**Kick-off: self-navigating tote carrier with a conveyor top and a charging dock**

A national purchasing body for public libraries and archives is tendering for carriers that take totes of books from the sorting room to the reading rooms. Staff now push trolleys, and back injuries are the main complaint. Expect 200 carriers a year, each with one dock.

What it must do:
- Carry 38 kg of goods in the buyer's tote, 556 x 400 mm and 203 mm high.
- Exchange totes with fixed, powered station tables 640 mm above the floor. A step of 5 mm either way is acceptable. A tote must be off the carrier within 4 s.
- Be no wider than 650 mm over everything, and turn about in a 950 mm aisle.
- Travel at 1.5 m/s on the level, climb 1:12 ramps fully loaded, and cross door sills 12 mm high.
- Run 10 hours on a charge at an average draw of 150 W, then recharge unattended within 4 hours from 230 V mains.
- Weigh no more than 100 kg, with dock and empty tote.

It works indoors on dry floors, among visitors and children. ISO 3691-4 applies, and a stop control must be in reach from either side.

The tender scores upkeep by the libraries' own caretakers. One person must be able to change the battery without tools within 5 minutes. Wheels, fuses and other wearing parts must come out with hand tools.

This is a middle-priced product: bids are compared on cost over life, so neither the cheapest build nor a showpiece wins.

We have welding, turning, a paint line, milling, sheet-metal work, plastics forming and an assembly hall. Our suppliers cover castings, mouldings, extrusions, gears, springs, rubber, printed parts, circuit boards and drives.

**Design reasoning**

## What the ramp, the aisle and the tote demand

I allow 80 kg for the carrier with an empty tote, so it weighs 118 kg full, or 1,160 N. On 1:12 the slope pulls back with 1,160 x 0.083 = 96 N. With about 20 N of rolling drag, the wheels must push 116 N.

The width limit settles how the tote lies. Each rail takes 47 mm and the tote needs 16 mm of play. Crosswise, that makes 556 + 16 + 94 = 666 mm, which is too wide. Lengthwise, the rails stand 510 mm over all.

| Choice | Taken | Alternative, and why it loses |
|---|---|---|
| Steering | two driven wheels at mid-length, four castors | A steered axle at one end swings the far corner (646, 255) on a 1.39 m circle; the aisle is 0.95 m |
| Motors | upright, on right-angle gearboxes | In line with the axle, motor, brake and encoder reach to 30 mm from the middle and up to 130 mm, through the floor plate (122 mm) under the battery |
| Tote deck | flat belt on a bed | Powered rollers need a row of driven rollers; the belt needs one motor roller and one idler |
| Covers | thermoformed | Injection moulds for covers this large are hard to pay back at 200 a year |

With the axle in the middle, the farthest corner is that of the rails: √(323² + 255²) = 412 mm, a circle of 823 mm.

## Keeping two tyres on the floor

Six wheels on a rigid frame would leave the drive wheels hanging in a dip. Each drive therefore sits on a swing arm that gives 15 mm up or down. A long, soft spring (2.5 mm wire, 24 coils, 80 mm of compression) and the drive's own weight press the tyre down with 176 N, changing by 2.9 N per mm.

The pivot lies 142 mm ahead of the axle and only 55 mm above the floor, so a driving force changes the tyre load by 55/142 = 0.39 of itself. Reversing up the ramp with a wheel 15 mm down lightens it. The pivot is then 70 mm above the tyre's foot, so the load is 176 − 44 − 28 = 104 N for a push of 58 N, a friction of 0.56. Dry rubber should hold that, but not with much to spare. Braking forward down the ramp asks more: at 0.8 m/s², (118 x 0.8 + 96 − 20) / 2 = 85 N a tyre on 176 − 44 − 42 = 90 N, a friction of 0.94, which it won't hold. The controller must brake more gently there, from a lower speed still to be worked out.

The castors carry the other 800 N, 200 N each if evenly shared. Each pair hangs on a 2.5 mm spring-steel leaf of about 80 N/mm an arm, which sags 2.5 mm and meets a rubber buffer at 4.5 mm. There, 360 N on a lever of up to 117 mm (wheel swivelled outward) bends the 56 mm waist to 360 x 117 / 58 = 720 N/mm², which hardened spring strip takes as a static load; fatigue at its laser-cut edges is still to be worked out. The price is a narrow castor track of 214 mm.

## Torque at wheels and belt

| Axis | Needs | Has |
|---|---|---|
| Each drive wheel, ramp | 58 N x 0.1 m = 5.8 N m | 9 N m rated, 22 peak |
| Drive speed | 1.5 m/s | 3,500 rpm / 20 on a 200 mm wheel = 1.83 m/s |
| Belt roller | 40 kg x 9.81 x 0.35 = 137 N | 5 N m / 27 mm = 185 N |

Two 6004 bearings carry each wheel shaft. A spring-applied brake on each motor holds the carrier when power is off; on the full ramp each needs 48 N x 0.1 m / 20 = 0.24 N m, which its order must specify.

## Chassis and top

Floor and deck are 5 mm aluminium plates, 190 mm apart, joined by 3 mm channels. A deck of 5 mm steel would weigh about 5 kg more. The battery slides in from the rear between the channels, low down. An octagonal frame of 30 x 40 mm tube on the deck carries the pedestal and the clips that hold the covers' upper edges.

Two sheet ribs lift the conveyor until the belt's top is 641 mm up. The idler is crowned to centre the belt and has 12 mm of take-up. A tote against the rear stop ends 17 mm short of the light barrier's axis.

| Pieces | Material | Process, and what it asks |
|---|---|---|
| Floor, deck, walls, ribs, cheeks, rail covers, nose and tail plates | aluminium 5052-H32 | laser, brake; inside radii of 2 or 4 mm |
| Mounting frame | aluminium 6063-T6 tube | mitred, welded; steel sleeves take the bolt clamp |
| Swing arms, pivot forks | aluminium 6061-T6 | milled |
| Wheel shafts | steel C45 | turned, seats ground |
| Wheel hubs | aluminium 6061-T6 | turned, keyway broached |
| Castor leaves | spring steel | laser, left flat |
| Bumper, body covers, pedestal shells | ABS, 3 mm | thermoformed, routed, painted; draft and even walls |
| Bumper guides | acetal | sawn, milled |
| Cover clips, bumper carrier, dock frame | steel DC01 | laser, brake |
| Contact block, dock tongue | phenolic laminate | sawn, drilled |
| Charging contacts; dock blades | copper; phosphor bronze | laser, brake, nickel plated |

## Stopping among visitors

A safety laser scanner looks out through a slot 169 to 214 mm above the floor. A safety controller reads two channels each from scanner, bumper and stop buttons. A stop button sits in each side of the pedestal.

The bumper slides 5 mm on two pins, and its switches click at 3 mm. The pins run at 105 mm, half the shell's height, and bear over 80 mm. A push at the hem, 65 mm lower, therefore still slides up to a friction of 80 / (2 x 65) = 0.6.

## Power, dock and leads

The bought battery holds 25.6 V x 60 Ah = 1,536 Wh. The dock's charger gives 18 A through two sprung blades, which stay dead until a magnet in the carrier reaches a Hall sensor between them. The contacts are 24 mm wide with 28 mm between them, so an 18 mm blade cannot bridge the pair.

Motor, brake and encoder leads pass through grommets in the chassis walls and hang in slack loops to the arms. All leads of the top except the antennas' part at one socket on the deck, and those of the light barriers, beacon and tote sensor run in the hollow rails.

## Building it and opening it again

1. Rivet the chassis on the floor plate, then bolt castors and bumper slide on underneath.
2. Fit scanner, drive modules, controller and deck.
3. Add frame, ribs and battery.
4. Set on the conveyor, built as a unit, and screw it down through holes in its bed.
5. Close the rails and pedestal, screw on the bumper and hang on the covers.

Side and end covers hang on pegs and magnets and pull off by hand; the bumper is screwed. Fuses and contactor stand behind the side covers. Behind the battery cover, two thumb screws free the battery door.

## Check against the brief

| Target | Verdict |
|---|---|
| 38 kg in the buyer's tote | met by the belt (185 N against 137 N) and the castors (up to 400 N each when it leans, rated 75 kg) |
| Table at 640 mm, ±5 mm | about 640 mm empty, about 636 mm at the nose with the front leaves on their buffers; that leaves 1 mm for tolerances and wear, so to be tested |
| Tote off in 4 s | met: 604 mm at 0.2 m/s = 3.0 s; the belt lets go 75 mm before the end, and the powered table draws the tote on |
| Width 650 mm | met: 546 mm over the stop buttons |
| 950 mm aisle | met: 823 mm circle |
| 1.5 m/s | met: 1.83 m/s; slower where someone can step out close ahead |
| 1:12 ramp, full | met on torque; grip uphill to be tested; braking downhill missed until it is gentler |
| 12 mm sills | only with a run-up, to be tested: a 75 mm castor needs a push of 1.08 times its load, more than the tyres can grip. From a standstill that is a miss, so the controller backs off at a creep and takes a run-up. Even 0.1 m at 0.8 m/s² brings 118 x 0.8 x 0.1 = 9.4 J, and lifting half the full weight over the sill takes 580 x 0.012 = 7 J; what the jolt eats up is to be tested |
| 10 h at 150 W | 1,536 / 150 = 10.2 h, but only with a new battery run flat; with a fifth of its capacity aged away, 8.2 h, a miss. It needs 1,500 / 0.8 / 25.6 = 73 Ah, for which room has to be found |
| Recharge in 4 h, 230 V | 10 hours at 150 W draw 1,500 / 25.6 = 59 Ah, and 59 / 18 = 3.3 h; a new 73 Ah battery run flat would take 4.1 h; end of charge to be tested |
| 100 kg in all | about 87 kg, by estimate, before arm locks, lean limiter, foam, tail bumper and about 4 kg of extra battery are added; with them, to be weighed |
| ISO 3691-4 | missed until the weak spots below are gone; then to be tested |
| Stop control on either side | within reach, but at 480 mm above the floor an adult must stoop, and ISO 13850 recommends at least 600 mm; open until they have a place at rail height |
| Battery change | no tools: met; 5 minutes to be tested; lifting 19 kg (about 23 kg with the larger battery) from 139 mm above the floor strains the back, so a trolley of that height must be added |
| Hand tools for wearing parts | met for wheels, castors and fuses; the endless belt needs one side of the conveyor taken off; missed for pressed-in bearings and bushes, which need a press; these are supplied fitted in spare swing arms, complete with wheel shafts, and in spare idlers, which hand tools can swap |
| Middle price | not costed; cost over life has to be worked out before the bid |

Weak spots that must go:
- The narrow castor track makes the carrier lean. By estimate, the inner castors unload at 1.6 m/s² sideways with a full tote, or at a push of about 56 N on an empty carrier's rail. The controller holds normal acceleration to 0.8 m/s². A leaning child pushes harder, and bumper guides and spring rods leave no room for much wider castors. The swing arms must therefore lock whenever the carrier stands: empty, it then tips only over a tyre, 0.2 m from the middle, at 785 x 0.2 / 0.7 = 224 N on the rail. That need is missed so far: a lock has to be worked out that holds each arm at any height, without power. With a full tote on one tyre, it must take up to 1,160 x 142 / 270 = 610 N at the spring rod, 270 mm behind the pivot. While it moves, the arms stay free and the same light push unloads the castors: missed too, until a device is worked out that limits the lean yet lets the wheels follow the floor.
- The bumper reports contact but hardly cushions it, so stopping in time rests on the scanner. It needs a foam face, but the bumper already reaches 352 mm from the middle, and the turning circle leaves 412 − 352 = 60 mm. At 1.5 m/s that much foam would press with 118 x 1.5² / 2 / 0.06 = 2,200 N, so the carrier must also slow down wherever someone can step out close ahead; foam and speed have to be worked out together, and until then this need is missed.
- Only sonar looks rearward, so reversing must stay at a creep. Even that can crush a child against a wall, so the tail needs a bumper with switches too, with foam deep enough to stop in. It must stand out past the battery cover yet let the battery out without tools, and the dock must be altered to give it room, so that it does not trip there. Until the foam's depth, the bumper's fixing and the dock are worked out, this need is missed too.

## Unproven at sills, easy to lean, hard at both ends

The model that follows has no arm locks, lean limiter, foam face or tail bumper yet. These, the larger battery, the higher stop buttons, gentler braking on ramps, the fatigue life of the castor leaves, the lower speeds that go with the foam, and the test of the run-up hold up its release; the spare arms and idlers and the battery trolley do not.

design.py (build123d, millimetres) builds the pieces and their assembly, and ends with product, the parts list, where each made piece names the folder of its shop programs. Its other words: bodies: what moves as one, the first standing still; joins: how the copies of a body hold; joints: a tree, each at 0 in the pose drawn; stops: copies that meet at the end of a range; couples: gears, screws, belts and cables; followers: pushed along until they touch; rolls: how it runs on the floor; springs: their two ends; cables: drawn only; order: each copy with the way it comes from, and how far; show: about six seconds of the product at work; along: threaded on before the wire is fixed; carries: the load of its use; yearly: how many are made in a year; spec: the ratings, loads, sizes and flows of such a product; drives: what moves each axis; tools: tool points with their payload; unit: two parts of one bought reducer or screw. Part 1 of 6:

FILE: design.py
"""Self-navigating tote carrier: differential-drive base, pedestal and belt conveyor, with its charging dock.

x points forward, y to the left, z up; the origin lies on the floor under the middle of the drive axle.
"""

import functools
import math

from build123d import *


SIDES = (-1, 1)  # right, left
X, Y, Z = Vector(1, 0, 0), Vector(0, 1, 0), Vector(0, 0, 1)
FAR = 1000  # reaches past any piece

# Stock and joints
THIN, SHEET, PLATE = 2, 3, 5
LINER = 1.5
BEND_R = {LINER: 2, THIN: 2, SHEET: 4}  # inside radius by thickness
WALL = 3  # formed ABS covers
GLUE, PRESS, RING_FIT = 0.2, 0.09, 0.01
SEAM = 1
RIVET_D, RIVET_HOLE, RIVET_HEAD, RIVET_CROWN, RIVET_BULB = 4.8, 5, 9.5, 1.8, 7
MAGNET_D, MAGNET_T = 15, 3
GROMMET_HOLE, GROMMET_BORE, GROMMET_LIP = 20, 15, (22.5, 2)
CLEAR = {3: 3.4, 4: 4.5, 5: 5.5, 6: 6.6, 8: 9}  # ISO 273
PITCH = {3: 0.5, 4: 0.7, 5: 0.8, 6: 1, 8: 1.25, 10: 1.5, 12: 1.75}
KEY_AF = {3: 2, 4: 2.5, 5: 3, 6: 4, 8: 5}
BUTTON_HEAD = {3: (5.7, 1.65), 4: (7.6, 2.2), 5: (9.5, 2.75), 6: (10.5, 3.3), 8: (14, 4.4)}  # ISO 7380
CAP_HEAD = {3: 5.5, 4: 7, 5: 8.5, 6: 10, 8: 13}  # ISO 4762
SUNK_HEAD = 2.24  # ISO 10642, in thread diameters
NUT = {3: (5.5, 2.4), 4: (7, 3.2), 5: (8, 4.7), 6: (10, 5.2), 8: (13, 6.8), 12: (18, 6)}  # ISO 4032; M12 is the thin ISO 4035
LOCK_NUT_H = {4: 5, 6: 7, 8: 9.2}  # with the collar
LARGE_WASHER = {3: (3.2, 9, 0.8), 6: (6.4, 18, 1.6), 12: (13, 37, 3)}  # ISO 7093
CLINCH = {3: (4.2, 6.3, 1.5), 4: (5.4, 7.9, 2), 5: (6.4, 8.7, 2), 6: (8.7, 11, 4), 8: (10.5, 12.7, 5.5)}  # hole, body, height
CLINCH_SHANK = 0.9
TERMINAL_PALM, TERMINAL_BARREL, TERMINAL_L = (5.3, 8.5, 1.7), (3.1, 4.8, 7), 20  # M5 ring terminal for 4 mm2: bore, outside, thickness or length
SPRING_WASHER = (5.1, 9.2, 1.2)  # DIN 127 B, pressed flat
UNIT_THREAD = 8  # depth of the tapped holes in bought units
SOCKET_DEEP, LEAD_SOCKET = 6, (10, 7)  # keyed sockets of bought units, and the mouth that takes one lead

# Skin of the base
SIDE_Y, HEM_Z, BASE_TOP = 237, 40, 370
SLOT_Z = (169, 214)
SLOT_END = 122
DRAFT = 3
EDGE_R, INNER_R, RIDGE_R, CREASE_R = 4, 1.8, 1.2, 20
SIDE_DEPTH, SIDE_BEVEL = 17, (10, 5)  # width and depth of the bevel along each curved end
DISC_Z = 191
SIDE_REAR = ((-188, BASE_TOP), (-233, DISC_Z), (-203, HEM_Z))
SIDE_FRONT = ((200, HEM_Z), (229, DISC_Z), (187, BASE_TOP))
HATCH_Z, HATCH_X, HATCH_R = 324, (-110, -80), 22
SWELL_R, SWELL_H = 142, 9
RECESS_R, RECESS_DEPTH = 102, 5
TYRE_NOTCH = (180, 7, 24)  # length, depth and cutter in the side cover's lower lip
# Rows of the end covers: height, x of the apex, x of the crease, x where the facet meets the side
FRONT_ROWS = ((SLOT_Z[1], 339, 282, 235), (292, 334, 276, 221), (BASE_TOP, 326, 266, 195))
BUMPER_ROWS = ((HEM_Z, 348, 289, 224), (105, 351, 293, 241), (170, 352, 295, 248))
TAIL_ROWS = ((HEM_Z, 340, 293, 211), (205, 344, 297, 240), (BASE_TOP, 330, 282, 196))
CREASE_Y = 189
LIP_W, LIP_END = 12, 190  # top lip of the front cover and the tail band
TAIL_END = 212  # the four tips of the rear cover end in one plane
BUMPER_LIP = 24
BUMPER_EDGE = ((211, HEM_Z), (229, 105), (236, 164))  # its rear edge, seen from the side
BUMPER_DRAFT = 1.2  # of its top and its sides
SONAR_SCOOP = (336, 71, 84, 122)  # x of the floor, its top, the top of the bevel, half its width
TAIL_SCOOP = (331, 54, 64, 110)
BAND_STEP = (327, 332, 700)  # x, z and radius of the recess above the battery cover; it runs out through the top lip
SCOOP_R, SCOOP_DRAFT = 24, 30
SONAR_W, SONAR_R, SONAR_L = 21, 5, 20
SONAR_GRIP, SONAR_BEAD = 0.4, (11, 2, 1.6)  # oversize of the rubber sleeve; start, length and oversize of its bead
SONAR_Y = (-90, -60, 60, 90)
SONAR_Z, TAIL_SONAR_Z = 56, 88
DOOR_Y, DOOR_Z, DOOR_R = 128, 112, 12  # battery cover
FINGER_NOTCH = (50, 20, 8)  # width, depth and corners of the grip in its upper edge

# Light discs
DISC_D, DISC_EDGE, DISC_CROWN = 182, 7, 5
RING_D, RING_BORE, RING_T = 201, 176, 6
LIGHT_BOARD_D, LIGHT_BOARD_T = 174, 1
DISC_SCREWS = [(45 * math.cos(math.radians(a)), 45 * math.sin(math.radians(a))) for a in (30, 150, 270)]
DISC_THREAD, DISC_SPACER = 7.5, (3.2, 6)
DISC_LEAD, DISC_LEAD_D = (0, 58), 18

# Chassis
FLOOR_Z, DECK_Z = 122, 317  # undersides
FLOOR_TOP, DECK_TOP = FLOOR_Z + PLATE, DECK_Z + PLATE
DECK_L, DECK_W, DECK_END, DECK_SIDE = 615, 437, 177, 431
OCTAGON = [(DECK_L / 2, -DECK_END / 2), (DECK_L / 2, DECK_END / 2), (DECK_SIDE / 2, DECK_W / 2), (-DECK_SIDE / 2, DECK_W / 2)]
OCTAGON += [(-x, -y) for x, y in OCTAGON]
DECK_WINDOW = ((12, 198), (-95.5, 95.5))
SCANNER_WINDOW = ((237, 272), (-42, 42))
DECK_SLOT_W = 26
DECK_SLOTS = [((-30, 152), (32, 152)), ((-145, 123), (-145, 145)), ((248, 90), (248, 100)), ((-240, 120), (-250, 112))]
DECK_SPARES = [(64, 135), (64, 178), (138, 135), (-62, 125)]  # for other top structures
TAIL_CORNER = ((-DECK_L / 2, 150), (-250, 200))  # of the floor plate
NOSE_CORNER = ((264, 150), (264, 190), (235, DECK_W / 2))  # of the floor plate, over the bumper's guides
WELL_X = (-152, 110)  # wheel wells
WALL_Y, WALL_X = 102, (-272, 180)
FLANGE, FLANGE_HOLE = 26, 17  # width of the chassis flanges, and their hole line
WALL_RIVETS, WALL_SCREWS = (-250, -130, 10, 150), (-215, -126, -62, 0)
WALL_GROMMETS = [(-70, 288), (-110, 288)]
DOOR_SCREW, DOOR_SPAN = (118, 222), (165, 280)
BULKHEAD_X, BULKHEAD_Y = -176, (104, 186)
BULKHEAD_HOLES, FRONT_HOLES = 22, 48
SPEAKER_AT, SPEAKER_W, SPEAKER_CUT, SPEAKER_PITCH, SPEAKER_DEEP = (145, 225), 66, 61, 53, 33
FRONT_X, FRONT_Y = 210, 66  # front face and half width of the front bulkhead
FRONT_GROMMETS = [(side * 44, 150) for side in SIDES]
WING_FROM, WING_TO = Vector(215, 70), Vector(118, 210)
WING_L = (WING_TO - WING_FROM).length
WING_FLANGE_L, WING_HOLES = 125, (45, 100)
FLOOR_TABS, ROOF_TABS = (30, 130), (95,)  # where the slot's floor and roof are screwed to each wing
SLOT_FLOOR_R, SLOT_ROOF_R, SLOT_EDGE_Y, SLOT_CREASE_Y, SLOT_CORNER_X = 321, 333, 218, 170, 225
SLOT_FLANGE, SLOT_SCREW = 20, 12
TUBE_W, TUBE_H, TUBE_WALL = 30, 40, 4  # mounting frame
SLEEVE_D, SLEEVE_WALL = 12, 2  # the frame bolts clamp through sleeves
FRAME_TOP = DECK_TOP + TUBE_H
FRAME_Y, FRAME_PITCH = (DECK_W - TUBE_W) / 2, 73
RIB_BOLT_X = 177
SIDE_BOLTS = [k * FRAME_PITCH for k in range(-2, 3)]
END_BOLTS = [(end * (DECK_L - TUBE_W) / 2, side * FRAME_PITCH) for end in SIDES for side in SIDES]
RIB_BOLTS = [(end * RIB_BOLT_X, side * FRAME_Y) for end in SIDES for side in SIDES]
FRAME_BOLTS = [(x, side * FRAME_Y) for side in SIDES for x in SIDE_BOLTS] + END_BOLTS + RIB_BOLTS

# Steel clips: pegs in their holes carry the covers, and magnets hold them on
STRIKE_Y = SIDE_Y - WALL - GLUE - MAGNET_T
CLIP_W, CLIP_LEG, CLIP_DROP, CLIP_MAGNET = 35, 40, 32, 24
UPPER_CLIPS, LOWER_CLIPS = [x for x in SIDE_BOLTS if x != -FRAME_PITCH], (-180, 185)  # none under the seam of the hatch
END_CLIP_W, END_CLIP_DROP, END_CLIP_LEAN, END_CLIP_RIVETS = 48, 70, 6, [(-31, -10), (-31, 10)]
END_CLIP_Z, MAGNET_SPREAD, MAGNET_DROPS, FRONT_DROPS = 325, 9, (26, 58), (20, 42)
PEG_D, PEG_L, PEG_TIP, PEG_FOOT, PEG_DROP = 6, 8, 1.5, (8, 1.5), 12
PEG_SPREAD, PEG_SLOT = 12, (12, 7)  # the end covers come off askew to their clips, so those have slots

# Battery
BATTERY_X, BATTERY_W, BATTERY_H = (WALL_X[0], 150), 196, 124
PAD_SIZE, PAD_Z, PAD_GAP = (160, 40, 4), 190, 3  # the door presses the battery into its socket through a foam pad
RUNNER_Y, RUNNER_W, RUNNER_H, RUNNER_SCREWS = 57, 20, 12, (-250, -60, 130)
BATTERY_Z, RUNNER_PILOT = FLOOR_TOP + RUNNER_H, 3.2
BATTERY_RIB, BATTERY_PLAY = (5, 6, 20), 0.3  # width, height and taper of the ribs that run outside the runners
KEEPER_X, KEEPER_L, KEEPER_PITCH, KEEPER_GAP = (-130, 110), 80, 50, 0.5  # they hold the pack down on the runners
BATTERY_PLUG, PLUG_PLAY, PLUG_CHAMFER = (12, 50, 24), 0.6, 2
POLE_Y, POLE_Z, POLE_D, POLE_X = 14, 163, 10, (162, 184)
SOCKET_L, SOCKET_W, SOCKET_H, SOCKET_SCREWS = 24, 76, 60, [(162, -25), (162, 25)]
CONTACT_BLOCK = ((-292, -262), (-42, 42), (38, FLOOR_Z))
CONTACT_Y, CONTACT_W, CONTACT_H, CONTACT_SCREWS = 26, 24, 56, (52, 70)  # neither a contact nor a blade can bridge the other pair
CONTACT_STUD_Z = 86  # each lead is clamped on a stud of its own, metal to metal
CONTACT_BOLTS = [(-277, -20), (-277, 20)]
DIODE_Z = 80  # on the front of the contact block
DOCKING_MAGNET_X = -282  # glued into its underside, south pole down, for the dock's sensor
FLOOR_LEADS = [(x, side * y) for x, y in ((-248, 32), (286, 58)) for side in SIDES]
# The contactor stands on the outside of the right wall and the fuse block on that of the left one, behind the side covers, which come off by hand
GEAR_AT, GEAR_LEAD, GEAR_PITCH = (92, 222), (164, 222), 56  # their middle, their grommet, and between their studs
CONTACTOR_CAN, FUSE_SIZE = (40, 46), (50, 40, 30)

# Controller
CASE_X, CASE_Y, CASE_Z, CASE_EAR = (18, 192), 74, 267, 94
CASE_SCREWS = [(x, side * (WALL_Y - FLANGE_HOLE)) for x in (83, 147) for side in SIDES]
CASE_FLOOR, LID_TOP, LID_SKIRT = CASE_Z + THIN, DECK_Z + 2 * THIN, 20
VENT_X, VENT_L, VENT_W, VENT_PITCH, VENT_COUNT = (37, 137, 167), 24, 5, 11, 12
COMPUTER_X, COMPUTER_SIZE = 86, (62, 145, 24)
COMPUTER_SCREWS = [(COMPUTER_X + end * 24, side * 60) for end in SIDES for side in SIDES]
LID_GROMMETS = [(168, -45), (168, 45), (168, 0)]
AMP_AT, AMP_SIZE, AMP_PITCH = (62, 34), (72, 52, 24), 56
AMP_SCREWS = [(AMP_AT[0] + end * AMP_PITCH / 2, side * AMP_AT[1]) for side in SIDES for end in SIDES]
BOARD_X, BOARD_SIZE, BOARD_HOLES, BOARD_LIFT = 146, (76, 126, 1.6), (66, 116), 8
BOARD_SCREWS = [(BOARD_X + end * BOARD_HOLES[0] / 2, side * BOARD_HOLES[1] / 2) for end in SIDES for side in SIDES]
PLUGS = {"Supply": (30, 20), "Top": (20, 38), "Safety": (4, 0), "Computer": (22, -10), "Sonar": (31, -34),
         "Left light": (-30, 37), "Right light": (-30, -37), "Left brake": (-30, 22), "Right brake": (-30, -22)}  # on the power board
AMP_SOCKET_Y, AMP_SOCKET_Z = 16, 13
SAFETY_X, SAFETY_SIZE, SAFETY_HOLES, SAFETY_SOCKET_Z = -80, (90, 110, 36), (70, 122), 29  # safety controller, on the deck
SAFETY_SCREWS = [(SAFETY_X + end * SAFETY_HOLES[0] / 2, side * SAFETY_HOLES[1] / 2) for end in SIDES for side in SIDES]
TOP_SOCKET_AT, TOP_SOCKET_SIZE = (100, 112), (22, 40, 20)
TOP_SOCKET_SCREWS = [(TOP_SOCKET_AT[0] + end * GEAR_PITCH / 2, TOP_SOCKET_AT[1]) for end in SIDES]
SONAR_BOX_X, SONAR_BOX_SIZE = 268, (44, 70, 18)
SONAR_BOX_SCREWS = [(SONAR_BOX_X, -25), (SONAR_BOX_X, 25)]

# Laser scanner, hung upside down
SCANNER_X, SCANNER_W, SCANNER_Z = 267, 100, (219, 305)
HOOD_D, HOOD_Z, HOOD_NECK = (72, 96), (172, 180, 202), 88
SCANNER_ROOM = 3  # round the neck, for levelling by 2 degrees either way
CRADLE_Z, CRADLE_L, CRADLE_SLOT, CRADLE_Y = (232, 298), 72, 2, SCANNER_W / 2 + GLUE + SHEET
SCANNER_SCREWS = [(242, 265), (270, 265)]
CRADLE_RIVETS = [(side * 30, z) for side in SIDES for z in (262, 286)]

# Drive modules; lengths along the axle count outward from the arm's inner face
WHEEL_D, TYRE_W, TRACK = 200, 50, 400
AXLE_Z = WHEEL_D / 2
TYRE_SHOULDER, TYRE_GROOVE = 14, (2, 3, 4)  # groove width, depth, offset
ARM_Y, ARM_T, ARM_BOSS, ARM_W = 162, 11, 37, 30
ARM_PAD_D, ARM_HUB_D, ARM_BLEND = 82, 52, 12
PIVOT_X, PIVOT_Z, PIVOT_D, PIVOT_PLAY = 142, 55, 16, 0.04  # far ahead and low, so that driving and braking change the tyre's load little
PIVOT_AT = (PIVOT_X, PIVOT_Z - AXLE_Z)  # on the right arm
SWING = 6  # 15 mm up or down at the axle
BUSH_D, BUSH_L, BUSH_FLANGE, BUSH_T, BUSH_GRIP = 18, 12, 24, 1, 0.06
ROD_X, LUG_X, LUG_T, LUG_H, LUG_SLOT = -128, (-149, -110), 20, 30, (26, 13)
TOOL_R = 8.5  # inside corners of milled pieces
BEARING_6004, BEARING_6001 = (20, 42, 12, 27), (12, 28, 8, 17.1)  # bore, outside, width, inner ring
PILOT_L, COLLAR_D, COLLAR_L = 2, 25, 2
SEAT_END = PILOT_L + 2 * BEARING_6004[2] + COLLAR_L
SHOULDER_D, SHOULDER_L = 35, 1.5
SEAL, SEAL_GRIP = (25, 40, 7), 0.2
SLEEVE_L = 10
HUB_FROM, HUB_L = SEAT_END + SLEEVE_L, 20
RIM_D, RIM_WALL, RIM_W = 150, 5, 46
SPOKE_HOLES = (8, 25, 49)  # count, diameter, radius
SHAFT_D, SHAFT_IN, SHAFT_PLAY, SHAFT_THREAD = 17, 34, 0.02, 14
KEY_W, KEY_SEAT, KEY_WAY, HUB_KEY_L, GEAR_KEY_L = 5, 3, 2.3, 16, 25  # DIN 6885
WASHER_D, WASHER_T = 25, 1.5
LEAD_IN = 0.5
GEARBOX_W, GEARBOX_T, GEARBOX_NECK, GEARBOX_PCD, RATIO = 80, 56, 63, 66, 20
GEARBOX_SCREWS = [(a * GEARBOX_PCD / 8**0.5, b * GEARBOX_PCD / 8**0.5) for a in SIDES for b in SIDES]
MOTOR_W, MOTOR_L, BRAKE_D, BRAKE_L, ENCODER_D, ENCODER_L = 60, 85, 56, 29, 40, 18
MOTOR_Y = ARM_Y - GEARBOX_T / 2
MOTOR_SOCKET, SOCKET_PROUD = (128, (14, 10)), 8  # its height above the axle and its mouth; the gearmotor's sockets look outward
FORK_Y, FORK_W, FORK_GAP = ARM_Y + ARM_BOSS / 2, 68, ARM_BOSS + 2 * BUSH_T + 0.4
FORK_X, FORK_THROAT, FORK_BELOW, FORK_THREAD = (-30, 16), 49, 15, 14
FORK_SCREWS = [(x, side * 27) for x in (-21, 7) for side in SIDES]
CIRCLIP_GROOVE, CIRCLIP_T, CIRCLIP_D, PIN_END = (15.2, 1.1), 1, 20, 3  # DIN 471
ROD_Y, ROD_D, ROD_Z, ROD_THREAD, ROD_TAP = ARM_Y + LUG_H / 2, 12, (53, 332), 76, 12
# Long, soft springs: 64 N as fitted give 176 N at the tyre, and 2.9 N more for each mm, so that the castors keep half of the empty vehicle's weight
SPRING_D, SPRING_WIRE, SPRING_L, SPRING_FREE, SPRING_COILS = 30, 2.5, 150, 230, 24
SPRING_Z = AXLE_Z + LUG_T / 2
STOP_D, STOP_BORE, DROOP_L, BUMP_Z = 21, 12.1, 8, 140
LOCK_PIN_D, LOCK_Z, LOCK_PARK = 6, 115, (-163, 165)

# Castors on spring leaves
CASTOR_X, CASTOR_Y = (-200, 225), 107
CASTOR_D, CASTOR_W, CASTOR_H, CASTOR_TRAIL = 75, 25, 100, 30
CASTOR_PLATE, CASTOR_HOLES, CASTOR_RACE, CASTOR_HUB, CASTOR_AXLE = (77, 67, 2.5), (61.5, 51.5), (50, 9), 32, 8
# Each arm of a leaf has 80 N/mm: it gives 1.2 mm under the empty vehicle and 2.4 mm under the full one, and meets its buffer at 4.5 mm. It is drawn flat
LEAF_SIZE, LEAF_WAIST = (84, 292, 2.5), 56
LEAF_BLOCK, LEAF_BOLT_Y = (50, 40), 11
LEAF_TOP = CASTOR_H + LEAF_SIZE[2]
CASTOR_BOLTS = [(a * CASTOR_HOLES[0] / 2, side * CASTOR_Y + b * CASTOR_HOLES[1] / 2) for side in SIDES for a in SIDES for b in SIDES]
LEAF_BOLTS = [(x, side * LEAF_BOLT_Y) for x in CASTOR_X for side in SIDES]
BUFFER = (20, 15)

# Bumper carrier
BUMPER_TRAVEL = 5
CARRIER_X, CARRIER_Y, CARRIER_Z = 277, 180, (87, 117)
CARRIER_EDGE, CARRIER_EAR = (340, 292), (146, 150)  # x of the flange's middle and of its ends; inner and upper edge of the ears that carry the strikers
BUMPER_RIB_X, BUMPER_RIB_Y, BUMPER_RIB_T = 286, 155, 10
BUMPER_SCREWS = [(x, side * y) for side in SIDES for x, y in ((325, 30), (297, 125))]
BUMPER_LEADS, BUMPER_LEAD_W, INSERT = [(313, side * 75) for side in SIDES], 26, (5, 6, 8)  # thread, outside and length of the inserts
# The pins lie at half the bumper's height and bear over 80 mm: a push at its lower edge slides up to a friction of 0.6
GUIDE_Y, GUIDE_Z, GUIDE_L, GUIDE_W, GUIDE_H = 168, 105, 45, 38, 30
GUIDE_PIN = (10, 100, 13, 16, 7)  # ISO 7379: shoulder, its length, thread length, head, its height
GUIDE_X = (CARRIER_X - BUMPER_TRAVEL, CARRIER_X - GUIDE_PIN[1] + GUIDE_L)  # front faces of each pin's two blocks
GUIDE_SLOT, GUIDE_POCKET = (11.5, 10.3), (15, 15)  # wider than high, so that a knock on one corner does not jam the pins
GUIDE_HOLES = [(-30, side * 13) for side in SIDES]
GUIDE_SCREWS = [(front + x, side * GUIDE_Y + y) for side in SIDES for front in GUIDE_X for x, y in GUIDE_HOLES]
RETURN_D, RETURN_WIRE, RETURN_FREE, RETURN_COILS = 14, 1.2, 28, 6
RETURN_L = GUIDE_POCKET[1] + BUMPER_TRAVEL
SWITCH_AT, SWITCH_SIZE, SWITCH_HOLES = (257.8, 124), (27.8, 15.9, 10.3), (22.2, 10.3)  # V3 microswitches, two on each other at each corner
SWITCH_HINGE, SWITCH_LEVER, SWITCH_TILT = (-11.5, 8.2), 50, 6.9
SWITCH_PLUNGER = (6.3, 10.85)
# Each lever has its own striker, set to click at 3 mm of the bumper's travel and locked; the last 2 mm press the plunger 0.8 mm further
STRIKER_Y, STRIKER_TIP, STRIKER_L = 152, CARRIER_X - BUMPER_TRAVEL, 16

# Pedestal
TOP_X, TOP_Y = 323, 255
PEDESTAL_Z, SKIRT_Z = (372, 581), 385
PEDESTAL_LEAN = 6.7
SHELL_X, SHELL_FOOT = 184, (186, 262, 184, 319)  # at the skirt: x where the facet starts, x and y of the crease, x of the apex
SHELL_CORNER, SHELL_FLAT = 5, 6
PANEL_SCREW_Z = (407, 456, 505, 554)
PANEL_PINHOLE = (3, 6)
RIB_X, RIB_FLANGE, RIB_SIDE_Z, RIB_FOOT_Y, RIB_HEAD_Y = 193, 28, (396, 566), 216, 232
RIB_WINDOWS, RIB_WINDOW = (-120, 120), (130, 120, 20)
LAP = ((168, 397), (188, 397), (250, 495), (250, 566), (168, 566))
STOP_Z, STOP_HOLE = 480, 22.3  # a stop button in each side panel
STOP_COLLAR, STOP_HEAD, STOP_TRAVEL = (40, 14), (29, 29), 4
BUTTON_X, BUTTON_HOLE, BUTTON_TRAVEL = (-140, -105, -70), 19.2, 2.5  # power, brake release and reset, in the left panel
DRIVER_Z, DRIVER_SIZE, DRIVER_PITCH = 480, (24, 64, 110), 94  # conveyor controller

# Conveyor
RAIL_Z = (582, 697)
CHEEK_Y, CHEEK_X = 228, 320
CHEEK_FLANGE, CHEEK_FLANGE_X, CHEEK_BOLT, DRIVER_HOLE = 27, 230, (206, 212), 11  # the bolts are driven from above, through the bed
RAIL_GAP = 0.5
RAIL_POST_L = TOP_Y - THIN - CHEEK_Y
PAIR_X, PAIR_PITCH, PAIR_Z = (-239, -90, 90, 239), 30, 672
PAIR_SCREWS = [(x + k * PAIR_PITCH / 2, PAIR_Z) for x in PAIR_X for k in SIDES]
GUIDE_STRIP_SCREWS = [x - math.copysign(PAIR_PITCH / 2, x) for x in PAIR_X]
END_SCREWS = [(-308, 620), (308, 620)]
RAIL_HOLE, RAIL_HOLE_D = (-66, 620), 10
CHEEK_EYE = (306, 648)
LANE, STRIP_X, STRIP_Z, STRIP_SINK = 416, 262, (647, 687), (6.5, 14)
STRIP_LEAD, STRIP_TIP = 15, 4  # angle of the lead-in to the belt's run, and what is left at its tip
DRUM_X, DRUM_Z, DRUM_D, DRUM_L, DRUM_WALL = 271, 614, 50, 430, 2
ROLLER_HEX, CROWN = 11, (0.4, 70)  # the motor roller's stubs; how much the idler tapers at each end, and over what length
BELT_T, BELT_W = 2, 400
BED_X, BED_Y = 252, 226  # it ends within 5 mm of each drum
BED_Z = DRUM_Z + DRUM_D / 2 - THIN
BAR_X, BAR_SIZE, BAR_PORTS, BAR_THREAD, BED_SCREW_Y = (-180, 0, 180), (30, 15), 9, 12, 212
BAR_Z = BED_Z - BAR_SIZE[1] / 2
BAR_SCREWS = [(x + k * BAR_PORTS, BAR_Z) for x in BAR_X for k in SIDES]
IDLER_D, IDLER_END = 16, 246
IDLER_SLACK, TAKE_UP = 5, 12  # the idler's way forward, to fit the belt, and back, which is 1.9 % of the belt's length
CAP_L, CAP_FLANGE, CAP_HOLE = 14, 2, 22
JACK_X, JACK_SIZE, JACK_PITCH = -245, (16, 18, 36), 22
JACK_SCREWS = [(JACK_X, DRUM_Z + k * JACK_PITCH / 2) for k in SIDES]
NOSE = ((324, 583), (299, 634))  # foot and head of its slope
NOSE_TAB, NOSE_SCREW = (20, 24), (312, 629)  # tab: where it starts up the slope, and its height; it does not run out to a point
NOSE_EAR, NOSE_EAR_Z, NOSE_EAR_SCREW = (293, 309), 604, (301, 597)  # on the flange that turns under its foot
GUARD_GAP = 1.5  # between the belt and the nip guards or the tail plate's lip
GUARD_Z = DRUM_Z + DRUM_D / 2 + BELT_T + GUARD_GAP + THIN
NIP_X, NIP_SIZE, NIP_LEG, NIP_PITCH, NIP_SCREW_Z = 264, (42, 32), (22, 625), 12, 631  # over each end of each drum; the leg's width and lower edge
TAIL_LIP, TAIL_TAB, TAIL_TAB_Z, TAIL_SCREWS = 34, 23, (588, 640), [(-306, 597), (-306, 633)]  # its back stands 8 mm off the belt at full take-up
BACKSTOP_X, BACKSTOP_Z, BACKSTOP_TAB, BACKSTOP_PAD = -286, (645, 690), 32, (6, 120, 30)  # a tote that is home stands 17 mm clear of the light barrier
BACKSTOP_FLANGE = 24
BACKSTOP_SCREWS, BACKSTOP_LEAD = [(-305, 656), (-305, 679)], (-305, sum(BACKSTOP_Z) / 2)
BACKSTOP_GROMMET = (8, 5, (10.5, 1.5))  # hole, bore and lips, through tab and cheek
TOTE_SENSOR, TOTE_LENS, TOTE_SENSOR_HOLES = (32, 20, 12), 10, [(side * 12.5, 0) for side in SIDES]  # looks through the backstop
EYE_X, EYE_Z, EYE_WINDOW, EYE_BODY = 293, 674, (35, 14), (40, 15, 26)  # light barrier
EYE_COVER = ((265, CHEEK_X), (657, RAIL_Z[1]), 6)
EYE_SCREWS, EYE_COVER_SCREWS = [(EYE_X + k * 13, 685) for k in SIDES], [(EYE_X + k * 21, 691) for k in SIDES]
MAST_Y, ANTENNA_X, ANTENNA_HOLE = -243, 75, 6.5
THIN_ANTENNA = ((4.5, 0), (4.5, 21), (4, 22), (3.2, 105), (1.5, 108))
THICK_ANTENNA = ((6.3, 0), (6.3, 29), (7.2, 30), (7.2, 37), (11, 46), (11, 189), (8, 192))
BEACON_D, BEACON_H, BEACON_WALL, BEACON_CAP = 55, 125, 2.5, 4
BEACON_FOOT, BEACON_SPIGOT, BEACON_SCREWS, BEACON_LEAD = 22, 8, 16, 8
BEACON_LAMP, LAMP_STUD = (26, 85), 10

# Tote
TOTE_X, TOTE_SIZE = 20, (556, 400, 203)
TOTE_Z = DRUM_Z + DRUM_D / 2 + BELT_T
TOTE_INSET, TOTE_WALL, TOTE_R, TOTE_RIM_R, TOTE_FOOT_INSET = 12, 2.5, 18, 12, 22
TOTE_RIB, TOTE_SKIRT_Z, TOTE_BAND_Z = 3.5, 12, 177
TOTE_RIB_X, TOTE_RIB_Y = 209, 128
TOTE_HAND, TOTE_FLARE, TOTE_DIP = (132, 140, 172), 7, 7  # width, lower and upper edge of the hand holes, which widen downward
TOTE_FIN = ((-1, 14), (19, 14), (5, 34), (5, 58), (20, 79), (20, 164), (16, 169), (-1, 172))  # out from the corner, and up
TOTE_RUN = (BACKSTOP_X + BACKSTOP_PAD[0] + TOTE_SIZE[0] / 2 - TOTE_X, 600)

# Dock, about the middle of its back
DOCK_AT, DOCK_TURN = (-461, -57), 23
DOCK_SIZE, DOCK_DRAFT = (75, 350, 313), 1.5
DOCK_PLATE = ((-2, 170), (-198, 198))
DOCK_SCOOP = (1100, 8, 186, 24)  # radius, depth, height and angle of the hollows in its front edges
DOCK_SOCKET, DOCK_SOCKET_SIZE, DOCK_HOLE = (36, 37), (38, 15, 3), 12
DOCK_SCREW, DOCK_CHEEK, DOCK_PLAY = (63, 18), (70, 27), 0.35
DOCK_FOOT_Y, DOCK_FOOT_SCREWS = 105, [(19, -80), (19, 80)]
DOCK_ANCHORS = [(x, side * y) for side in SIDES for x, y in ((54, 154), (150, 120))]  # for four M8 anchors in the floor
BRACE_X, BRACE_Y, BRACE_BAND, BRACE_FLANGE = 71.5, 113, (170, 260), 29  # its front, the inside of its webs, and the band that joins them
BRACE_HOLE_Y = BRACE_Y + FLANGE_HOLE
BRACE_FEET = [(x, side * BRACE_HOLE_Y) for side in SIDES for x in (20, 54)]
BRACE_RIVETS = [(side * BRACE_HOLE_Y, z) for side in SIDES for z in (30, 140, 245)]
DOCK_PAD_Z = 205  # the end stop, which the vehicle's tail meets 2 mm past its docked place
RELAY_AT, RELAY_SIZE, RELAY_PITCH = (38, 85), (44, 50, 28), 34  # on the right web
CHARGER_SIZE, CHARGER_Z, CHARGER_SCREWS = (50, 215, 115), 190, [(-75, 190), (75, 190)]
INLET_AT, INLET_SIZE = (0, 160), (31, 24)  # IEC 60320 C14
TONGUE_X, TONGUE_W, TONGUE_H, TONGUE_SCREWS = (99, 170), 80, 20, [(112, 0), (157, 0)]
BLADE_T, BLADE_W, BLADE, BLADE_SCREWS = 0.8, 18, ((85, 0), (118, 0), (158, 12.5), (174, 5.5)), [(106, -4.5), (106, 4.5)]
BLADE_TERMINAL = 93  # behind the tongue, so that the lead is clamped metal to metal
BEND_R[BLADE_T] = 3
HALL_X, HALL_SIZE, HALL_PITCH = 145, (23, 14, 6), 14  # between the blades; it reads the upright field, and is on within 10 mm of the magnet's axis
DOCK_FOOT, DOCK_LEAD_D, DOCK_LEADS = 30, 10, [(-CONTACT_Y, 20.5), (0, 27), (CONTACT_Y, 20.5)]
DOCK_TOP_SCREW = 19
DOCK_VENT_Z, DOCK_VENT_L, DOCK_VENT_PITCH, DOCK_VENT_COUNT = (85, 272), 40, 14, 16  # below and above the charger


# Features

def across(axis, at):
    """The sketch plane square to an axis. Its coordinates are (y, z), (x, z) or (x, y)."""
    return Plane.YZ.offset(at) if axis == X else Plane.XZ.offset(-at) if axis == Y else Plane.XY.offset(at)


def both(half):
    return -half, half


def about(middle, size):
    return middle - size / 2, middle + size / 2


def mirrored(spots):
    """Each spot on the right, then on the left."""
    return [(x, side * y) for side in SIDES for x, y in spots]


def tan(degrees):
    return math.tan(math.radians(degrees))


THROUGH = both(FAR)


def prism(axis, span, outline, radius=0, mode=Mode.ADD):
    with BuildSketch(across(axis, span[0])) as sketch:
        Polygon(*outline, align=None)
        if radius:
            fillet(sketch.vertices(), radius)
    extrude(sketch.sketch, span[1] - span[0], dir=axis, mode=mode)


def block(x, y, z, radius=0, axis=Z, mode=Mode.ADD):
    """A block between two sizes on each axis, its edges along one axis rounded."""
    span, u, v = (x, y, z) if axis == X else (y, x, z) if axis == Y else (z, x, y)
    prism(axis, span, [(u[0], v[0]), (u[1], v[0]), (u[1], v[1]), (u[0], v[1])], radius, mode)


def bosses(axis, span, d, spots=((0, 0),), mode=Mode.ADD):
    with BuildSketch(across(axis, span[0])) as sketch:
        with Locations(*spots):
            Circle(d / 2)
    extrude(sketch.sketch, span[1] - span[0], dir=axis, mode=mode)


def holes(axis, d, spots=((0, 0),), span=THROUGH):
    bosses(axis, span, d, spots, Mode.SUBTRACT)


def slots(axis, width, ends, span=THROUGH):
    with BuildSketch(across(axis, span[0])) as sketch:
        for a, b in ends:
            SlotCenterPoint((Vector(a) + Vector(b)) / 2, b, width)
    extrude(sketch.sketch, span[1] - span[0], dir=axis, mode=Mode.SUBTRACT)


def hexagon(axis, span, across_flats, spot=(0, 0), mode=Mode.ADD):
    with BuildSketch(across(axis, span[0])) as sketch:
        with Locations(spot):
            RegularPolygon(across_flats / 2, 6, major_radius=False)
    extrude(sketch.sketch, span[1] - span[0], dir=axis, mode=mode)


def countersunk(face, m, spots):
    """Holes for ISO 10642 screws, from the face that the plane lies on."""
    with Locations(face), Locations(*spots):
        CounterSinkHole(CLEAR[m] / 2, SUNK_HEAD * m / 2, counter_sink_angle=90)


def socket(place, mouth=LEAD_SOCKET, proud=0):
    """A socket with a keyway, sunk in a face or standing proud of it; it looks along the z of its place."""
    wide, high = mouth
    if proud:
        with Locations(place):
            Box(wide + 2 * THIN, high + 2 * THIN, 2 * proud)
    with Locations(place * Pos(0, 0, proud)):
        Box(wide, high, 2 * SOCKET_DEEP, mode=Mode.SUBTRACT)
        with Locations((wide / 4, high / 2)):
            Box(THIN, THIN, 2 * SOCKET_DEEP, mode=Mode.SUBTRACT)


def turned(profile, mode=Mode.ADD):
    """A profile of (radius, z), revolved about z."""
    with BuildSketch(Plane.XZ) as sketch:
        Polygon(*profile, align=None)
    revolve(sketch.sketch, Axis.Z, mode=mode)


def folded(plane, way, span, line, t):
    """Sheet that lies to the left of a line, is bent at the line's corners, and is drawn out over the span."""
    corners = [Vector(p) for p in line]
    normals = [Z.cross(b - a).normalized() for a, b in zip(corners, corners[1:])]
    mitres = [normals[0], *((m + n) / (1 + m.dot(n)) for m, n in zip(normals, normals[1:])), normals[-1]]
    behind = [corner + mitre * t for corner, mitre in zip(corners, mitres)]
    with BuildSketch(plane.offset(span[0] * way.dot(plane.z_dir))) as strip:
        Polygon(*corners, *behind[::-1], align=None)
        for k in range(1, len(corners) - 1):
            outer, inner = (corners[k], behind[k]) if normals[k - 1].cross(normals[k]).Z > 0 else (behind[k], corners[k])
            fillet(strip.vertices().sort_by_distance(outer)[0], BEND_R[t] + t)
            fillet(strip.vertices().sort_by_distance(inner)[0], BEND_R[t])
    extrude(strip.sketch, span[1] - span[0], dir=way)


def bent(axis, span, line, t):
    folded(across(axis, 0), axis, span, line, t)


def setback(t):
    """From the outer face of a square bend to where the flat begins."""
    return BEND_R[t] + t


def at(point, way=Z, x=None):
    """The place of a fastener or fitting whose z points that way."""
    return Location(Plane(origin=point, z_dir=way, x_dir=x))


def on(axis, level, spots, way=1):
    """Places at the spots of a face square to the axis."""
    return [at(across(axis, level).from_local_coords(Vector(spot)), axis * way) for spot in spots]


# Standard parts

def key_socket(m, top, depth):
    hexagon(Z, (top - depth, top), KEY_AF[m], mode=Mode.SUBTRACT)


def make_button_screw(m, length):
    d, h = BUTTON_HEAD[m]
    with BuildPart() as screw:
        with BuildSketch(Plane.XZ):
            with BuildLine():
                Polyline((0.35 * d, 0.75 * h), (0.27 * d, h), (0, h), (0, -length), (m / 2, -length), (m / 2, 0), (d / 2, 0), (d / 2, 0.15 * h))
                RadiusArc((d / 2, 0.15 * h), (0.35 * d, 0.75 * h), -0.6 * d)
            make_face()
        revolve(axis=Axis.Z)
        key_socket(m, h, 0.6 * h)
    return screw.part


def make_cap_screw(m, length):
    with BuildPart() as screw:
        bosses(Z, (0, m), CAP_HEAD[m])
        bosses(Z, (-length, 0), m)
        key_socket(m, m, m / 2)
    return screw.part


def make_hexagon_bolt(m, length):
    with BuildPart() as bolt:
        add(make_nut(m, (NUT[m][0], 0.7 * m)))
        bosses(Z, (-length, 0.7 * m), m)
    return bolt.part


def make_sunk_screw(m, length):
    r = SUNK_HEAD * m / 2
    with BuildPart() as screw:
        turned([(0, 0), (r, 0), (m / 2, m / 2 - r), (m / 2, -length), (0, -length)])
        key_socket(m, 0, 0.4 * m)
    return screw.part


def make_tapping_screw(d=4.2, length=16, head=(8, 3.4)):
    with BuildPart() as screw:
        turned([(0, head[1]), (0.3 * head[0], head[1]), (head[0] / 2, head[1] / 2), (head[0] / 2, 0), (d / 2, 0), (d / 2, 0.8 * d - length), (0, -length)])
    return screw.part


def make_set_screw(m, length):
    r, c = m / 2, 0.12 * m
    with BuildPart() as screw:
        turned([(0, 0), (r, 0), (r, c - length), (r - c, -length), (0, -length)])
        hexagon(Z, (-m / 2, 0), m / 2, mode=Mode.SUBTRACT)
    return screw.part


def make_clinch_stud(m, length):
    """Its head lies flush in the sheet, on z = 0."""
    with BuildPart() as stud:
        bosses(Z, (0, length), m)
        chamfer(stud.edges().sort_by(Axis.Z)[-1], 0.12 * m)
    return stud.part


def make_thumb_screw(m=5, length=10, head=(20, 4), collar=(10, 7.5)):
    with BuildPart() as screw:
        bosses(Z, (-length, 0), m)
        bosses(Z, (0, collar[1]), collar[0])
        bosses(Z, (collar[1], collar[1] + head[1]), head[0])
    return screw.part


def make_nut(m, size=None):
    across_flats, height = size or NUT[m]
    with BuildPart() as nut:
        hexagon(Z, (0, height), across_flats)
        holes(Z, m)
    return nut.part


def make_lock_nut(m):
    across_flats, height = NUT[m]
    with BuildPart() as nut:
        add(make_nut(m))
        turned([(m / 2, height), (0.47 * across_flats, height), (0.4 * across_flats, LOCK_NUT_H[m]), (m / 2, LOCK_NUT_H[m])])
    return nut.part


def make_clinch_nut(m):
    hole, body, height = CLINCH[m]
    with BuildPart() as nut:
        turned([(m / 2, -CLINCH_SHANK), (hole / 2, -CLINCH_SHANK), (hole / 2, 0), (body / 2, 0), (body / 2, height), (m / 2, height)])
    return nut.part


def make_ring(bore, outside, length):
    """Washers, sleeves, standoffs, bearing rings, and coil springs at their fitted length."""
    with BuildPart() as ring:
        bosses(Z, (0, length), outside)
        holes(Z, bore)
    return ring.part


def make_inner_ring(bearing):
    bore, _, width, ring = bearing
    return make_ring(bore, ring, width)


def make_outer_ring(bearing):
    _, outside, width, ring = bearing
    return make_ring(ring + 3 * GLUE, outside, width)


def make_rivet(grip):
    r, mandrel = RIVET_D / 2, RIVET_D / 4
    with BuildPart() as rivet:
        turned([(mandrel, RIVET_CROWN), (r, RIVET_CROWN), (RIVET_HEAD / 2, RIVET_CROWN / 3), (RIVET_HEAD / 2, 0), (r, 0), (r, -grip),
                (RIVET_BULB / 2, -grip - r / 4), (RIVET_BULB / 2, -grip - r), (r, -grip - 2 * r), (0, -grip - 2 * r), (0, 0), (mandrel, 0)])
    return rivet.part


def make_magnet():
    with BuildPart() as magnet:
        bosses(Z, (0, MAGNET_T), MAGNET_D)
    return magnet.part


TERMINAL_MOUTH = Vector(TERMINAL_L - TERMINAL_PALM[1] / 2, 0, (TERMINAL_BARREL[1] + GLUE) / 2)


def make_ring_terminal():
    (hole, wide, t), (bore, d, long), (end, _, axis) = TERMINAL_PALM, TERMINAL_BARREL, TERMINAL_MOUTH
    with BuildPart() as terminal:
        bosses(Z, (0, t), wide)
        block((0, end - long + SEAM), both(bore / 2), (0, t))
        bosses(X, (end - long, end), d, [(0, axis)])
        holes(X, bore, [(0, axis)], (end - long + 2 * SEAM, end))
        holes(Z, hole)
    return terminal.part


def make_insert():
    thread, outside, length = INSERT
    with BuildPart() as insert:
        bosses(Z, (-length, 0), outside)
        holes(Z, thread)
    return insert.part


def make_grommet(t, hole=GROMMET_HOLE, bore=GROMMET_BORE, lips=GROMMET_LIP):
    d, lip = lips
    with BuildPart() as grommet:
        bosses(Z, (-t - lip, lip), d)
        turned([(hole / 2, -t), (d, -t), (d, 0), (hole / 2, 0)], Mode.SUBTRACT)
        holes(Z, bore)
    return grommet.part


def make_key(length):
    with BuildPart() as key:
        with BuildSketch():
            SlotOverall(length, KEY_W)
        extrude(amount=KEY_W)
    return key.part


def make_circlip():
    with BuildPart() as circlip:
        bosses(Z, (0, CIRCLIP_T), CIRCLIP_D)
        holes(Z, CIRCLIP_GROOVE[0])
        block(both(1.6 * CIRCLIP_T), (-FAR, 0), THROUGH, mode=Mode.SUBTRACT)
    return circlip.part


def make_bush():
    with BuildPart() as bush:
        bosses(Z, (BUSH_T - BUSH_L, 0), BUSH_D + BUSH_GRIP)
        bosses(Z, (0, BUSH_T), BUSH_FLANGE)
        holes(Z, PIVOT_D)
    return bush.part


def make_shaft_seal():
    shaft, outside, width = SEAL[0], SEAL[1] + SEAL_GRIP, SEAL[2]
    with BuildPart() as seal:
        turned([(shaft / 2 + 2, 0), (outside / 2, 0), (outside / 2, width), (outside / 2 - 1.5, width), (outside / 2 - 1.5, 1.5), (shaft / 2 + 3, 1.5),
                (shaft / 2 + 2, width - 1), (shaft / 2, width - 1), (shaft / 2, width - 2.5)])
    return seal.part


def make_buffer():
    d, h = BUFFER
    with BuildPart() as buffer:
        turned([(0, 0), (d / 2, 0), (0.42 * d, -h), (0, -h)])
    return buffer.part


# Skin of the base

def side_outline(inset, hatch):
    """The side cover or its hatch, seen from the side."""
    corner = Vector(HATCH_X[0], HATCH_Z)
    with BuildSketch() as notch:
        Polygon((-FAR, HATCH_Z), corner, corner + (Vector(HATCH_X[1], BASE_TOP) - corner) * 2, (-FAR, FAR), align=None)
        fillet(notch.vertices().sort_by_distance(corner)[0], HATCH_R)
        if hatch:
            offset(amount=-SEAM, kind=Kind.INTERSECTION)
    with BuildSketch() as outline:
        with BuildLine():
            ThreePointArc(*SIDE_REAR)
            Line(SIDE_REAR[2], SIDE_FRONT[0])
            ThreePointArc(*SIDE_FRONT)
            Line(SIDE_FRONT[2], SIDE_REAR[0])
        make_face()
        add(notch.sketch, mode=Mode.INTERSECT if hatch else Mode.SUBTRACT)
        if inset:
            offset(amount=-inset, kind=Kind.INTERSECTION)
    return outline.sketch


def end_bevel(end, inset):
    """What the bevel along one curved end leaves of the side cover."""
    arc, (wide, deep) = Edge.make_three_point_arc(*end), SIDE_BEVEL
    sunk, height = inset * math.hypot(wide, deep) / wide, 4 * SIDE_DEPTH
    narrow, broad = about(arc.radius - wide, height * wide / deep)
    with BuildPart() as cone:
        with Locations(arc.arc_center - Z * sunk):
            Cone(broad, narrow, height, rotation=(0, 0, 90))
    return cone.part


@functools.cache
def side_body(inset, past=0, hatch=False):
    """The side cover's outside, or with an inset its room. Its face lies on z = 0, and y is the height."""
    depth = SIDE_DEPTH + past
    with BuildPart() as body:
        loft([Plane.XY.offset(z) * side_outline(inset + (z + SIDE_DEPTH) * tan(DRAFT), hatch) for z in (-depth, -inset)], ruled=True)
        for end in (SIDE_REAR, SIDE_FRONT):
            add(end_bevel(end, inset), mode=Mode.INTERSECT)
        fillet([e for e in body.edges() if e.bounding_box().min.Z > -SIDE_DEPTH + 1], INNER_R if inset else EDGE_R)
        if not hatch:
            with Locations((0, DISC_Z, -inset)):
                Cone(SWELL_R, RECESS_R, SWELL_H, align=(Align.CENTER, Align.CENTER, Align.MIN))
            add(light_recess(inset), mode=Mode.SUBTRACT)
            fillet(body.edges().sort_by(Axis.Z)[-1], RIDGE_R)
            add(scan_channel(inset), mode=Mode.SUBTRACT)
    return body.part


def light_recess(inset):
    height = 2 * SIDE_DEPTH
    with BuildPart() as recess:
        with Locations((0, DISC_Z, -RECESS_DEPTH - inset)):
            Cone(RECESS_R + inset, RECESS_R + inset + height * tan(DRAFT), height, align=(Align.CENTER, Align.CENTER, Align.MIN))
        fillet(recess.edges().sort_by(Axis.Z)[0], LEAD_IN + inset)
    return recess.part


def scan_channel(inset):
    """The laser slot, which falls from the light recess at 35 degrees."""
    half, deep, top = (SLOT_Z[1] - SLOT_Z[0]) / 2 + inset, 2 * SIDE_DEPTH, SIDE_DEPTH
    middle, floor, knee = sum(SLOT_Z) / 2, -RECESS_DEPTH - inset + LEAD_IN, RECESS_R + 1 - inset / 3
    with BuildPart() as channel:
        prism(Y, THROUGH, [(RECESS_R / 2, top), (RECESS_R / 2, floor), (knee, floor), (knee + (deep + floor) / tan(35), -deep), (FAR / 2, -deep), (FAR / 2, top)])
        prism(X, THROUGH, [(middle + k * (half + z * tan(DRAFT)), z) for k, z in ((-1, -deep), (1, -deep), (1, top), (-1, top))], mode=Mode.INTERSECT)
        fillet([e for e in channel.edges() if e.center().Z < top - 1 and RECESS_R / 2 + 1 < e.center().X < SLOT_END + SIDE_DEPTH and abs(e.center().Y - middle) > 1], LEAD_IN + inset)
    return channel.part


@functools.cache
def make_right_side_cover():
    with BuildPart() as cover:
        add(side_body(0))
        add(side_body(WALL, 1), mode=Mode.SUBTRACT)
        slots(Z, TYRE_NOTCH[2], [[(x, HEM_Z - TYRE_NOTCH[2] / 4) for x in both(TYRE_NOTCH[0] / 2)]], about(-SIDE_DEPTH, 2 * TYRE_NOTCH[1]))
        holes(Z, CLEAR[3], [(x, DISC_Z + y) for x, y in DISC_SCREWS])
        holes(Z, DISC_LEAD_D, [(DISC_LEAD[0], DISC_Z + DISC_LEAD[1])])
    return cover.part


def make_left_side_cover():
    with BuildPart() as cover:
        add(mirror(make_right_side_cover(), Plane.YZ, mode=Mode.PRIVATE))
    return cover.part


def make_right_hatch():
    with BuildPart() as hatch:
        add(side_body(0, hatch=True))
        add(side_body(WALL, 1, hatch=True), mode=Mode.SUBTRACT)
    return hatch.part


def make_left_hatch():
    with BuildPart() as hatch:
        add(mirror(make_right_hatch(), Plane.YZ, mode=Mode.PRIVATE))
    return hatch.part


def row_at(rows, z):
    """Apex, crease and side at any height, on the parabola through the three rows."""
    weights = [math.prod((z - other[0]) / (row[0] - other[0]) for other in rows if other is not row) for row in rows]
    return [sum(w * row[k] for w, row in zip(weights, rows)) for k in (1, 2, 3)]


def arc_radius(apex, x, y):
    return (y**2 + (apex - x) ** 2) / (2 * (apex - x))

def end_outline(rows, z, inset=0):
    """An end cover seen from above: an arc between two facets, which run on past the sides."""
    apex, crease, side = row_at(rows, z)
    wide = SIDE_Y + 2 * SIDE_DEPTH
    end = crease + (side - crease) * (wide - CREASE_Y) / (SIDE_Y - CREASE_Y)
    with BuildSketch(Plane.XY.offset(z)) as outline:
        with BuildLine():
            ThreePointArc((crease, -CREASE_Y), (apex, 0), (crease, CREASE_Y))
            Polyline((crease, CREASE_Y), (end, wide), (0, wide), (0, -wide), (end, -wide), (crease, -CREASE_Y))
        make_face()
        fillet(outline.vertices().group_by(Axis.X)[-1], CREASE_R)
        if inset:
            offset(amount=-inset, kind=Kind.INTERSECTION)
    return outline.sketch


@functools.cache
def end_body(rows, inset, low, high, edge=0):
    with BuildPart() as body:
        loft([end_outline(rows, low + (high - low) * k / 4, inset) for k in range(5)])
        if edge:
            fillet([e for e in body.edges().group_by(Axis.Z)[-1] if e.center().X > LIP_END], edge)
    return body.part


@functools.cache
def lipped_body(rows, inset, low, step=None):
    """The front cover's or the tail band's outside, or with an inset its room."""
    with BuildPart() as body:
        add(end_body(rows, inset, low - SIDE_DEPTH - inset / WALL, BASE_TOP - inset, WALL - inset))
        if step:
            x, z, radius = step
            with BuildSketch(Plane.XZ) as section:
                Polygon((x, z), (x + SIDE_DEPTH, z), (x + SIDE_DEPTH, BASE_TOP + WALL), (x - (BASE_TOP + WALL - z) * tan(DRAFT / 2), BASE_TOP + WALL), align=None)
                if inset:
                    offset(amount=inset, kind=Kind.INTERSECTION)
                fillet(section.vertices().sort_by_distance((x, z))[0], INNER_R + inset)
            revolve(axis=Axis((x - radius, 0, 0), Z), mode=Mode.SUBTRACT)
    return body.part


def lipped_cover(rows, low, step=None):
    with BuildPart() as cover:
        add(lipped_body(rows, 0, low, step))
        add(lipped_body(rows, WALL, low, step), mode=Mode.SUBTRACT)
        extrude(end_outline(rows, BASE_TOP, LIP_W), WALL + 1, both=True, mode=Mode.SUBTRACT)
        block((LIP_END, FAR), both(SIDE_Y), (low, FAR), mode=Mode.INTERSECT)
    return cover.part


def make_front_cover():
    return lipped_cover(FRONT_ROWS, SLOT_Z[1])


def make_tail_band():
    return lipped_cover(TAIL_ROWS, HATCH_Z + SEAM, BAND_STEP)


def scoop_radius(rows, scoop):
    return arc_radius(*row_at(rows, scoop[1])[:2], CREASE_Y) - SIDE_DEPTH


def scoop_body(rows, scoop, inset):
    """The recess low in an end cover: a curved floor, a bevel above it, and rounded ends."""
    floor, low, high, half = scoop
    radius, deep = scoop_radius(rows, scoop), 2 * SIDE_DEPTH
    rise, wider = (high - low) / (row_at(rows, high)[0] - floor), inset / math.cos(math.radians(SCOOP_DRAFT))
    with BuildPart() as recess:
        with BuildSketch(Plane.XZ) as section:
            Polygon((floor, 0), (floor + deep, 0), (floor + deep, low + deep * rise), (floor, low), align=None)
            if inset:
                offset(amount=inset, kind=Kind.INTERSECTION)
            fillet(section.vertices().sort_by_distance((floor, low))[0], EDGE_R)
        revolve(axis=Axis((floor - radius, 0, 0), Z))
        with BuildSketch(across(X, floor - deep)):
            with Locations((0, (low - SCOOP_R) / 2)):
                RectangleRounded(2 * (half + wider) - SIDE_DEPTH, low + SCOOP_R / 2 + 2 * wider, SCOOP_R / 2 + wider)
        extrude(amount=3 * deep, taper=-SCOOP_DRAFT, mode=Mode.INTERSECT)
        if inset:
            fillet(recess.edges().filter_by(Axis.Z).group_by(Axis.X)[0], inset)
    return recess.part


def bumper_top(x):
    return SLOT_Z[0] - (x - BUMPER_ROWS[-1][2]) * tan(BUMPER_DRAFT)


@functools.cache
def bumper_body(inset):
    rear = BUMPER_EDGE[0][0]
    flank = [(x, side * (SIDE_Y - inset - (x - rear) * tan(BUMPER_DRAFT))) for x, side in ((0, -1), (FAR, -1), (FAR, 1), (0, 1))]
    with BuildPart() as body:
        add(end_body(BUMPER_ROWS, inset, HEM_Z - SIDE_DEPTH - inset, SLOT_Z[0] + SIDE_DEPTH))
        prism(Z, THROUGH, flank, mode=Mode.INTERSECT)
        prism(Y, THROUGH, [(0, 0), (FAR, 0), (FAR, bumper_top(FAR) - inset), (0, bumper_top(0) - inset)], mode=Mode.INTERSECT)
        fillet([e for e in body.faces().sort_by(Axis.Z)[-1].edges() if e.center().X > SLOT_END], INNER_R)
        add(scoop_body(BUMPER_ROWS, SONAR_SCOOP, inset), mode=Mode.SUBTRACT)
    return body.part


def sonar_windows(z):
    for y in SONAR_Y:
        block((0, FAR), about(y, SONAR_W), about(z, SONAR_W), SONAR_R, X, Mode.SUBTRACT)


def bumper_opening():
    with BuildSketch(Plane.XY.offset(SLOT_Z[0])) as opening:
        add(Pos(0, 0, -SLOT_Z[0]) * end_outline(BUMPER_ROWS, SLOT_Z[0], BUMPER_LIP))
        Rectangle(FAR, 2 * (SIDE_Y - BUMPER_LIP), mode=Mode.INTERSECT)
        fillet([v for v in opening.vertices() if v.X > LIP_END and abs(v.Y) > SIDE_Y - BUMPER_LIP - SEAM], TOOL_R)
    return opening.sketch


def make_bumper():
    with BuildPart() as bumper:
        add(bumper_body(0))
        add(bumper_body(WALL), mode=Mode.SUBTRACT)
        extrude(bumper_opening(), 2 * WALL, both=True, mode=Mode.SUBTRACT)
        with BuildSketch(Plane.XZ):
            with BuildLine():
                ThreePointArc(*BUMPER_EDGE)
                Polyline(BUMPER_EDGE[2], (BUMPER_EDGE[2][0], FAR), (FAR, FAR), (FAR, HEM_Z), BUMPER_EDGE[0])
            make_face()
        extrude(amount=FAR, both=True, mode=Mode.INTERSECT)
        sonar_windows(SONAR_Z)
    return bumper.part


@functools.cache
def tail_body(inset):
    with BuildPart() as body:
        add(end_body(TAIL_ROWS, inset, HEM_Z - SIDE_DEPTH - inset, HATCH_Z + SIDE_DEPTH + inset))
        add(scoop_body(TAIL_ROWS, TAIL_SCOOP, inset), mode=Mode.SUBTRACT)
    return body.part


def make_rear_cover():
    with BuildPart() as cover:
        add(tail_body(0))
        add(tail_body(WALL), mode=Mode.SUBTRACT)
        block((TAIL_END, FAR), both(SIDE_Y), (HEM_Z, HATCH_Z), mode=Mode.INTERSECT)
        block(THROUGH, both(DOOR_Y + SEAM / 2), (DOOR_Z - SEAM, FAR), DOOR_R, X, Mode.SUBTRACT)
        sonar_windows(TAIL_SONAR_Z)
    return cover.part


def make_battery_cover():
    with BuildPart() as cover:
        add(tail_body(0))
        add(tail_body(WALL), mode=Mode.SUBTRACT)
        block((LIP_END, FAR), both(DOOR_Y - SEAM / 2), (DOOR_Z, FAR), DOOR_R - SEAM / 2, X, Mode.INTERSECT)
        block(THROUGH, THROUGH, (HATCH_Z, FAR), mode=Mode.SUBTRACT)
        block(THROUGH, both(FINGER_NOTCH[0] / 2), (HATCH_Z - FINGER_NOTCH[1], FAR), FINGER_NOTCH[2], X, Mode.SUBTRACT)
    return cover.part


def sonar_place(floor, radius, y, z):
    """A transducer stands just proud of the curved wall at its inner edge."""
    return Pos(floor - radius + math.sqrt(radius**2 - (abs(y) - SONAR_W / 2) ** 2) + LEAD_IN, y, z)


SONAR_SOCKET = at((SHEET + LEAD_IN - SONAR_L, 0, SONAR_W / 2 + SONAR_GRIP / 2), Z, -Y)


def make_sonar(mouth=(8, 4)):
    start, length, bead = SONAR_BEAD
    with BuildPart() as sonar:
        for x, over in (((-SONAR_L, 0), SONAR_GRIP), ((-start - length, -start), bead)):
            block(x, both((SONAR_W + over) / 2), both((SONAR_W + over) / 2), SONAR_R + over / 2, X)
        holes(X, SONAR_W - SONAR_R, span=(-SEAM, 0))
        socket(SONAR_SOCKET, mouth)
    return sonar.part


# Light discs

def make_light_disc():
    r = DISC_D / 2
    with BuildPart() as disc:
        with BuildSketch(Plane.XZ) as section:
            with BuildLine():
                Polyline((0, DISC_EDGE + DISC_CROWN), (0, 0), (r, 0), (r, DISC_EDGE))
                TangentArc((0, DISC_EDGE + DISC_CROWN), (r, DISC_EDGE), tangent=X)
            make_face()
            fillet(section.vertices().sort_by_distance((r, DISC_EDGE))[0], THIN)
        revolve(axis=Axis.Z)
        holes(Z, 3, DISC_SCREWS, (0, DISC_THREAD))
    return disc.part


def make_light_ring():
    return make_ring(RING_BORE, RING_D, RING_T)
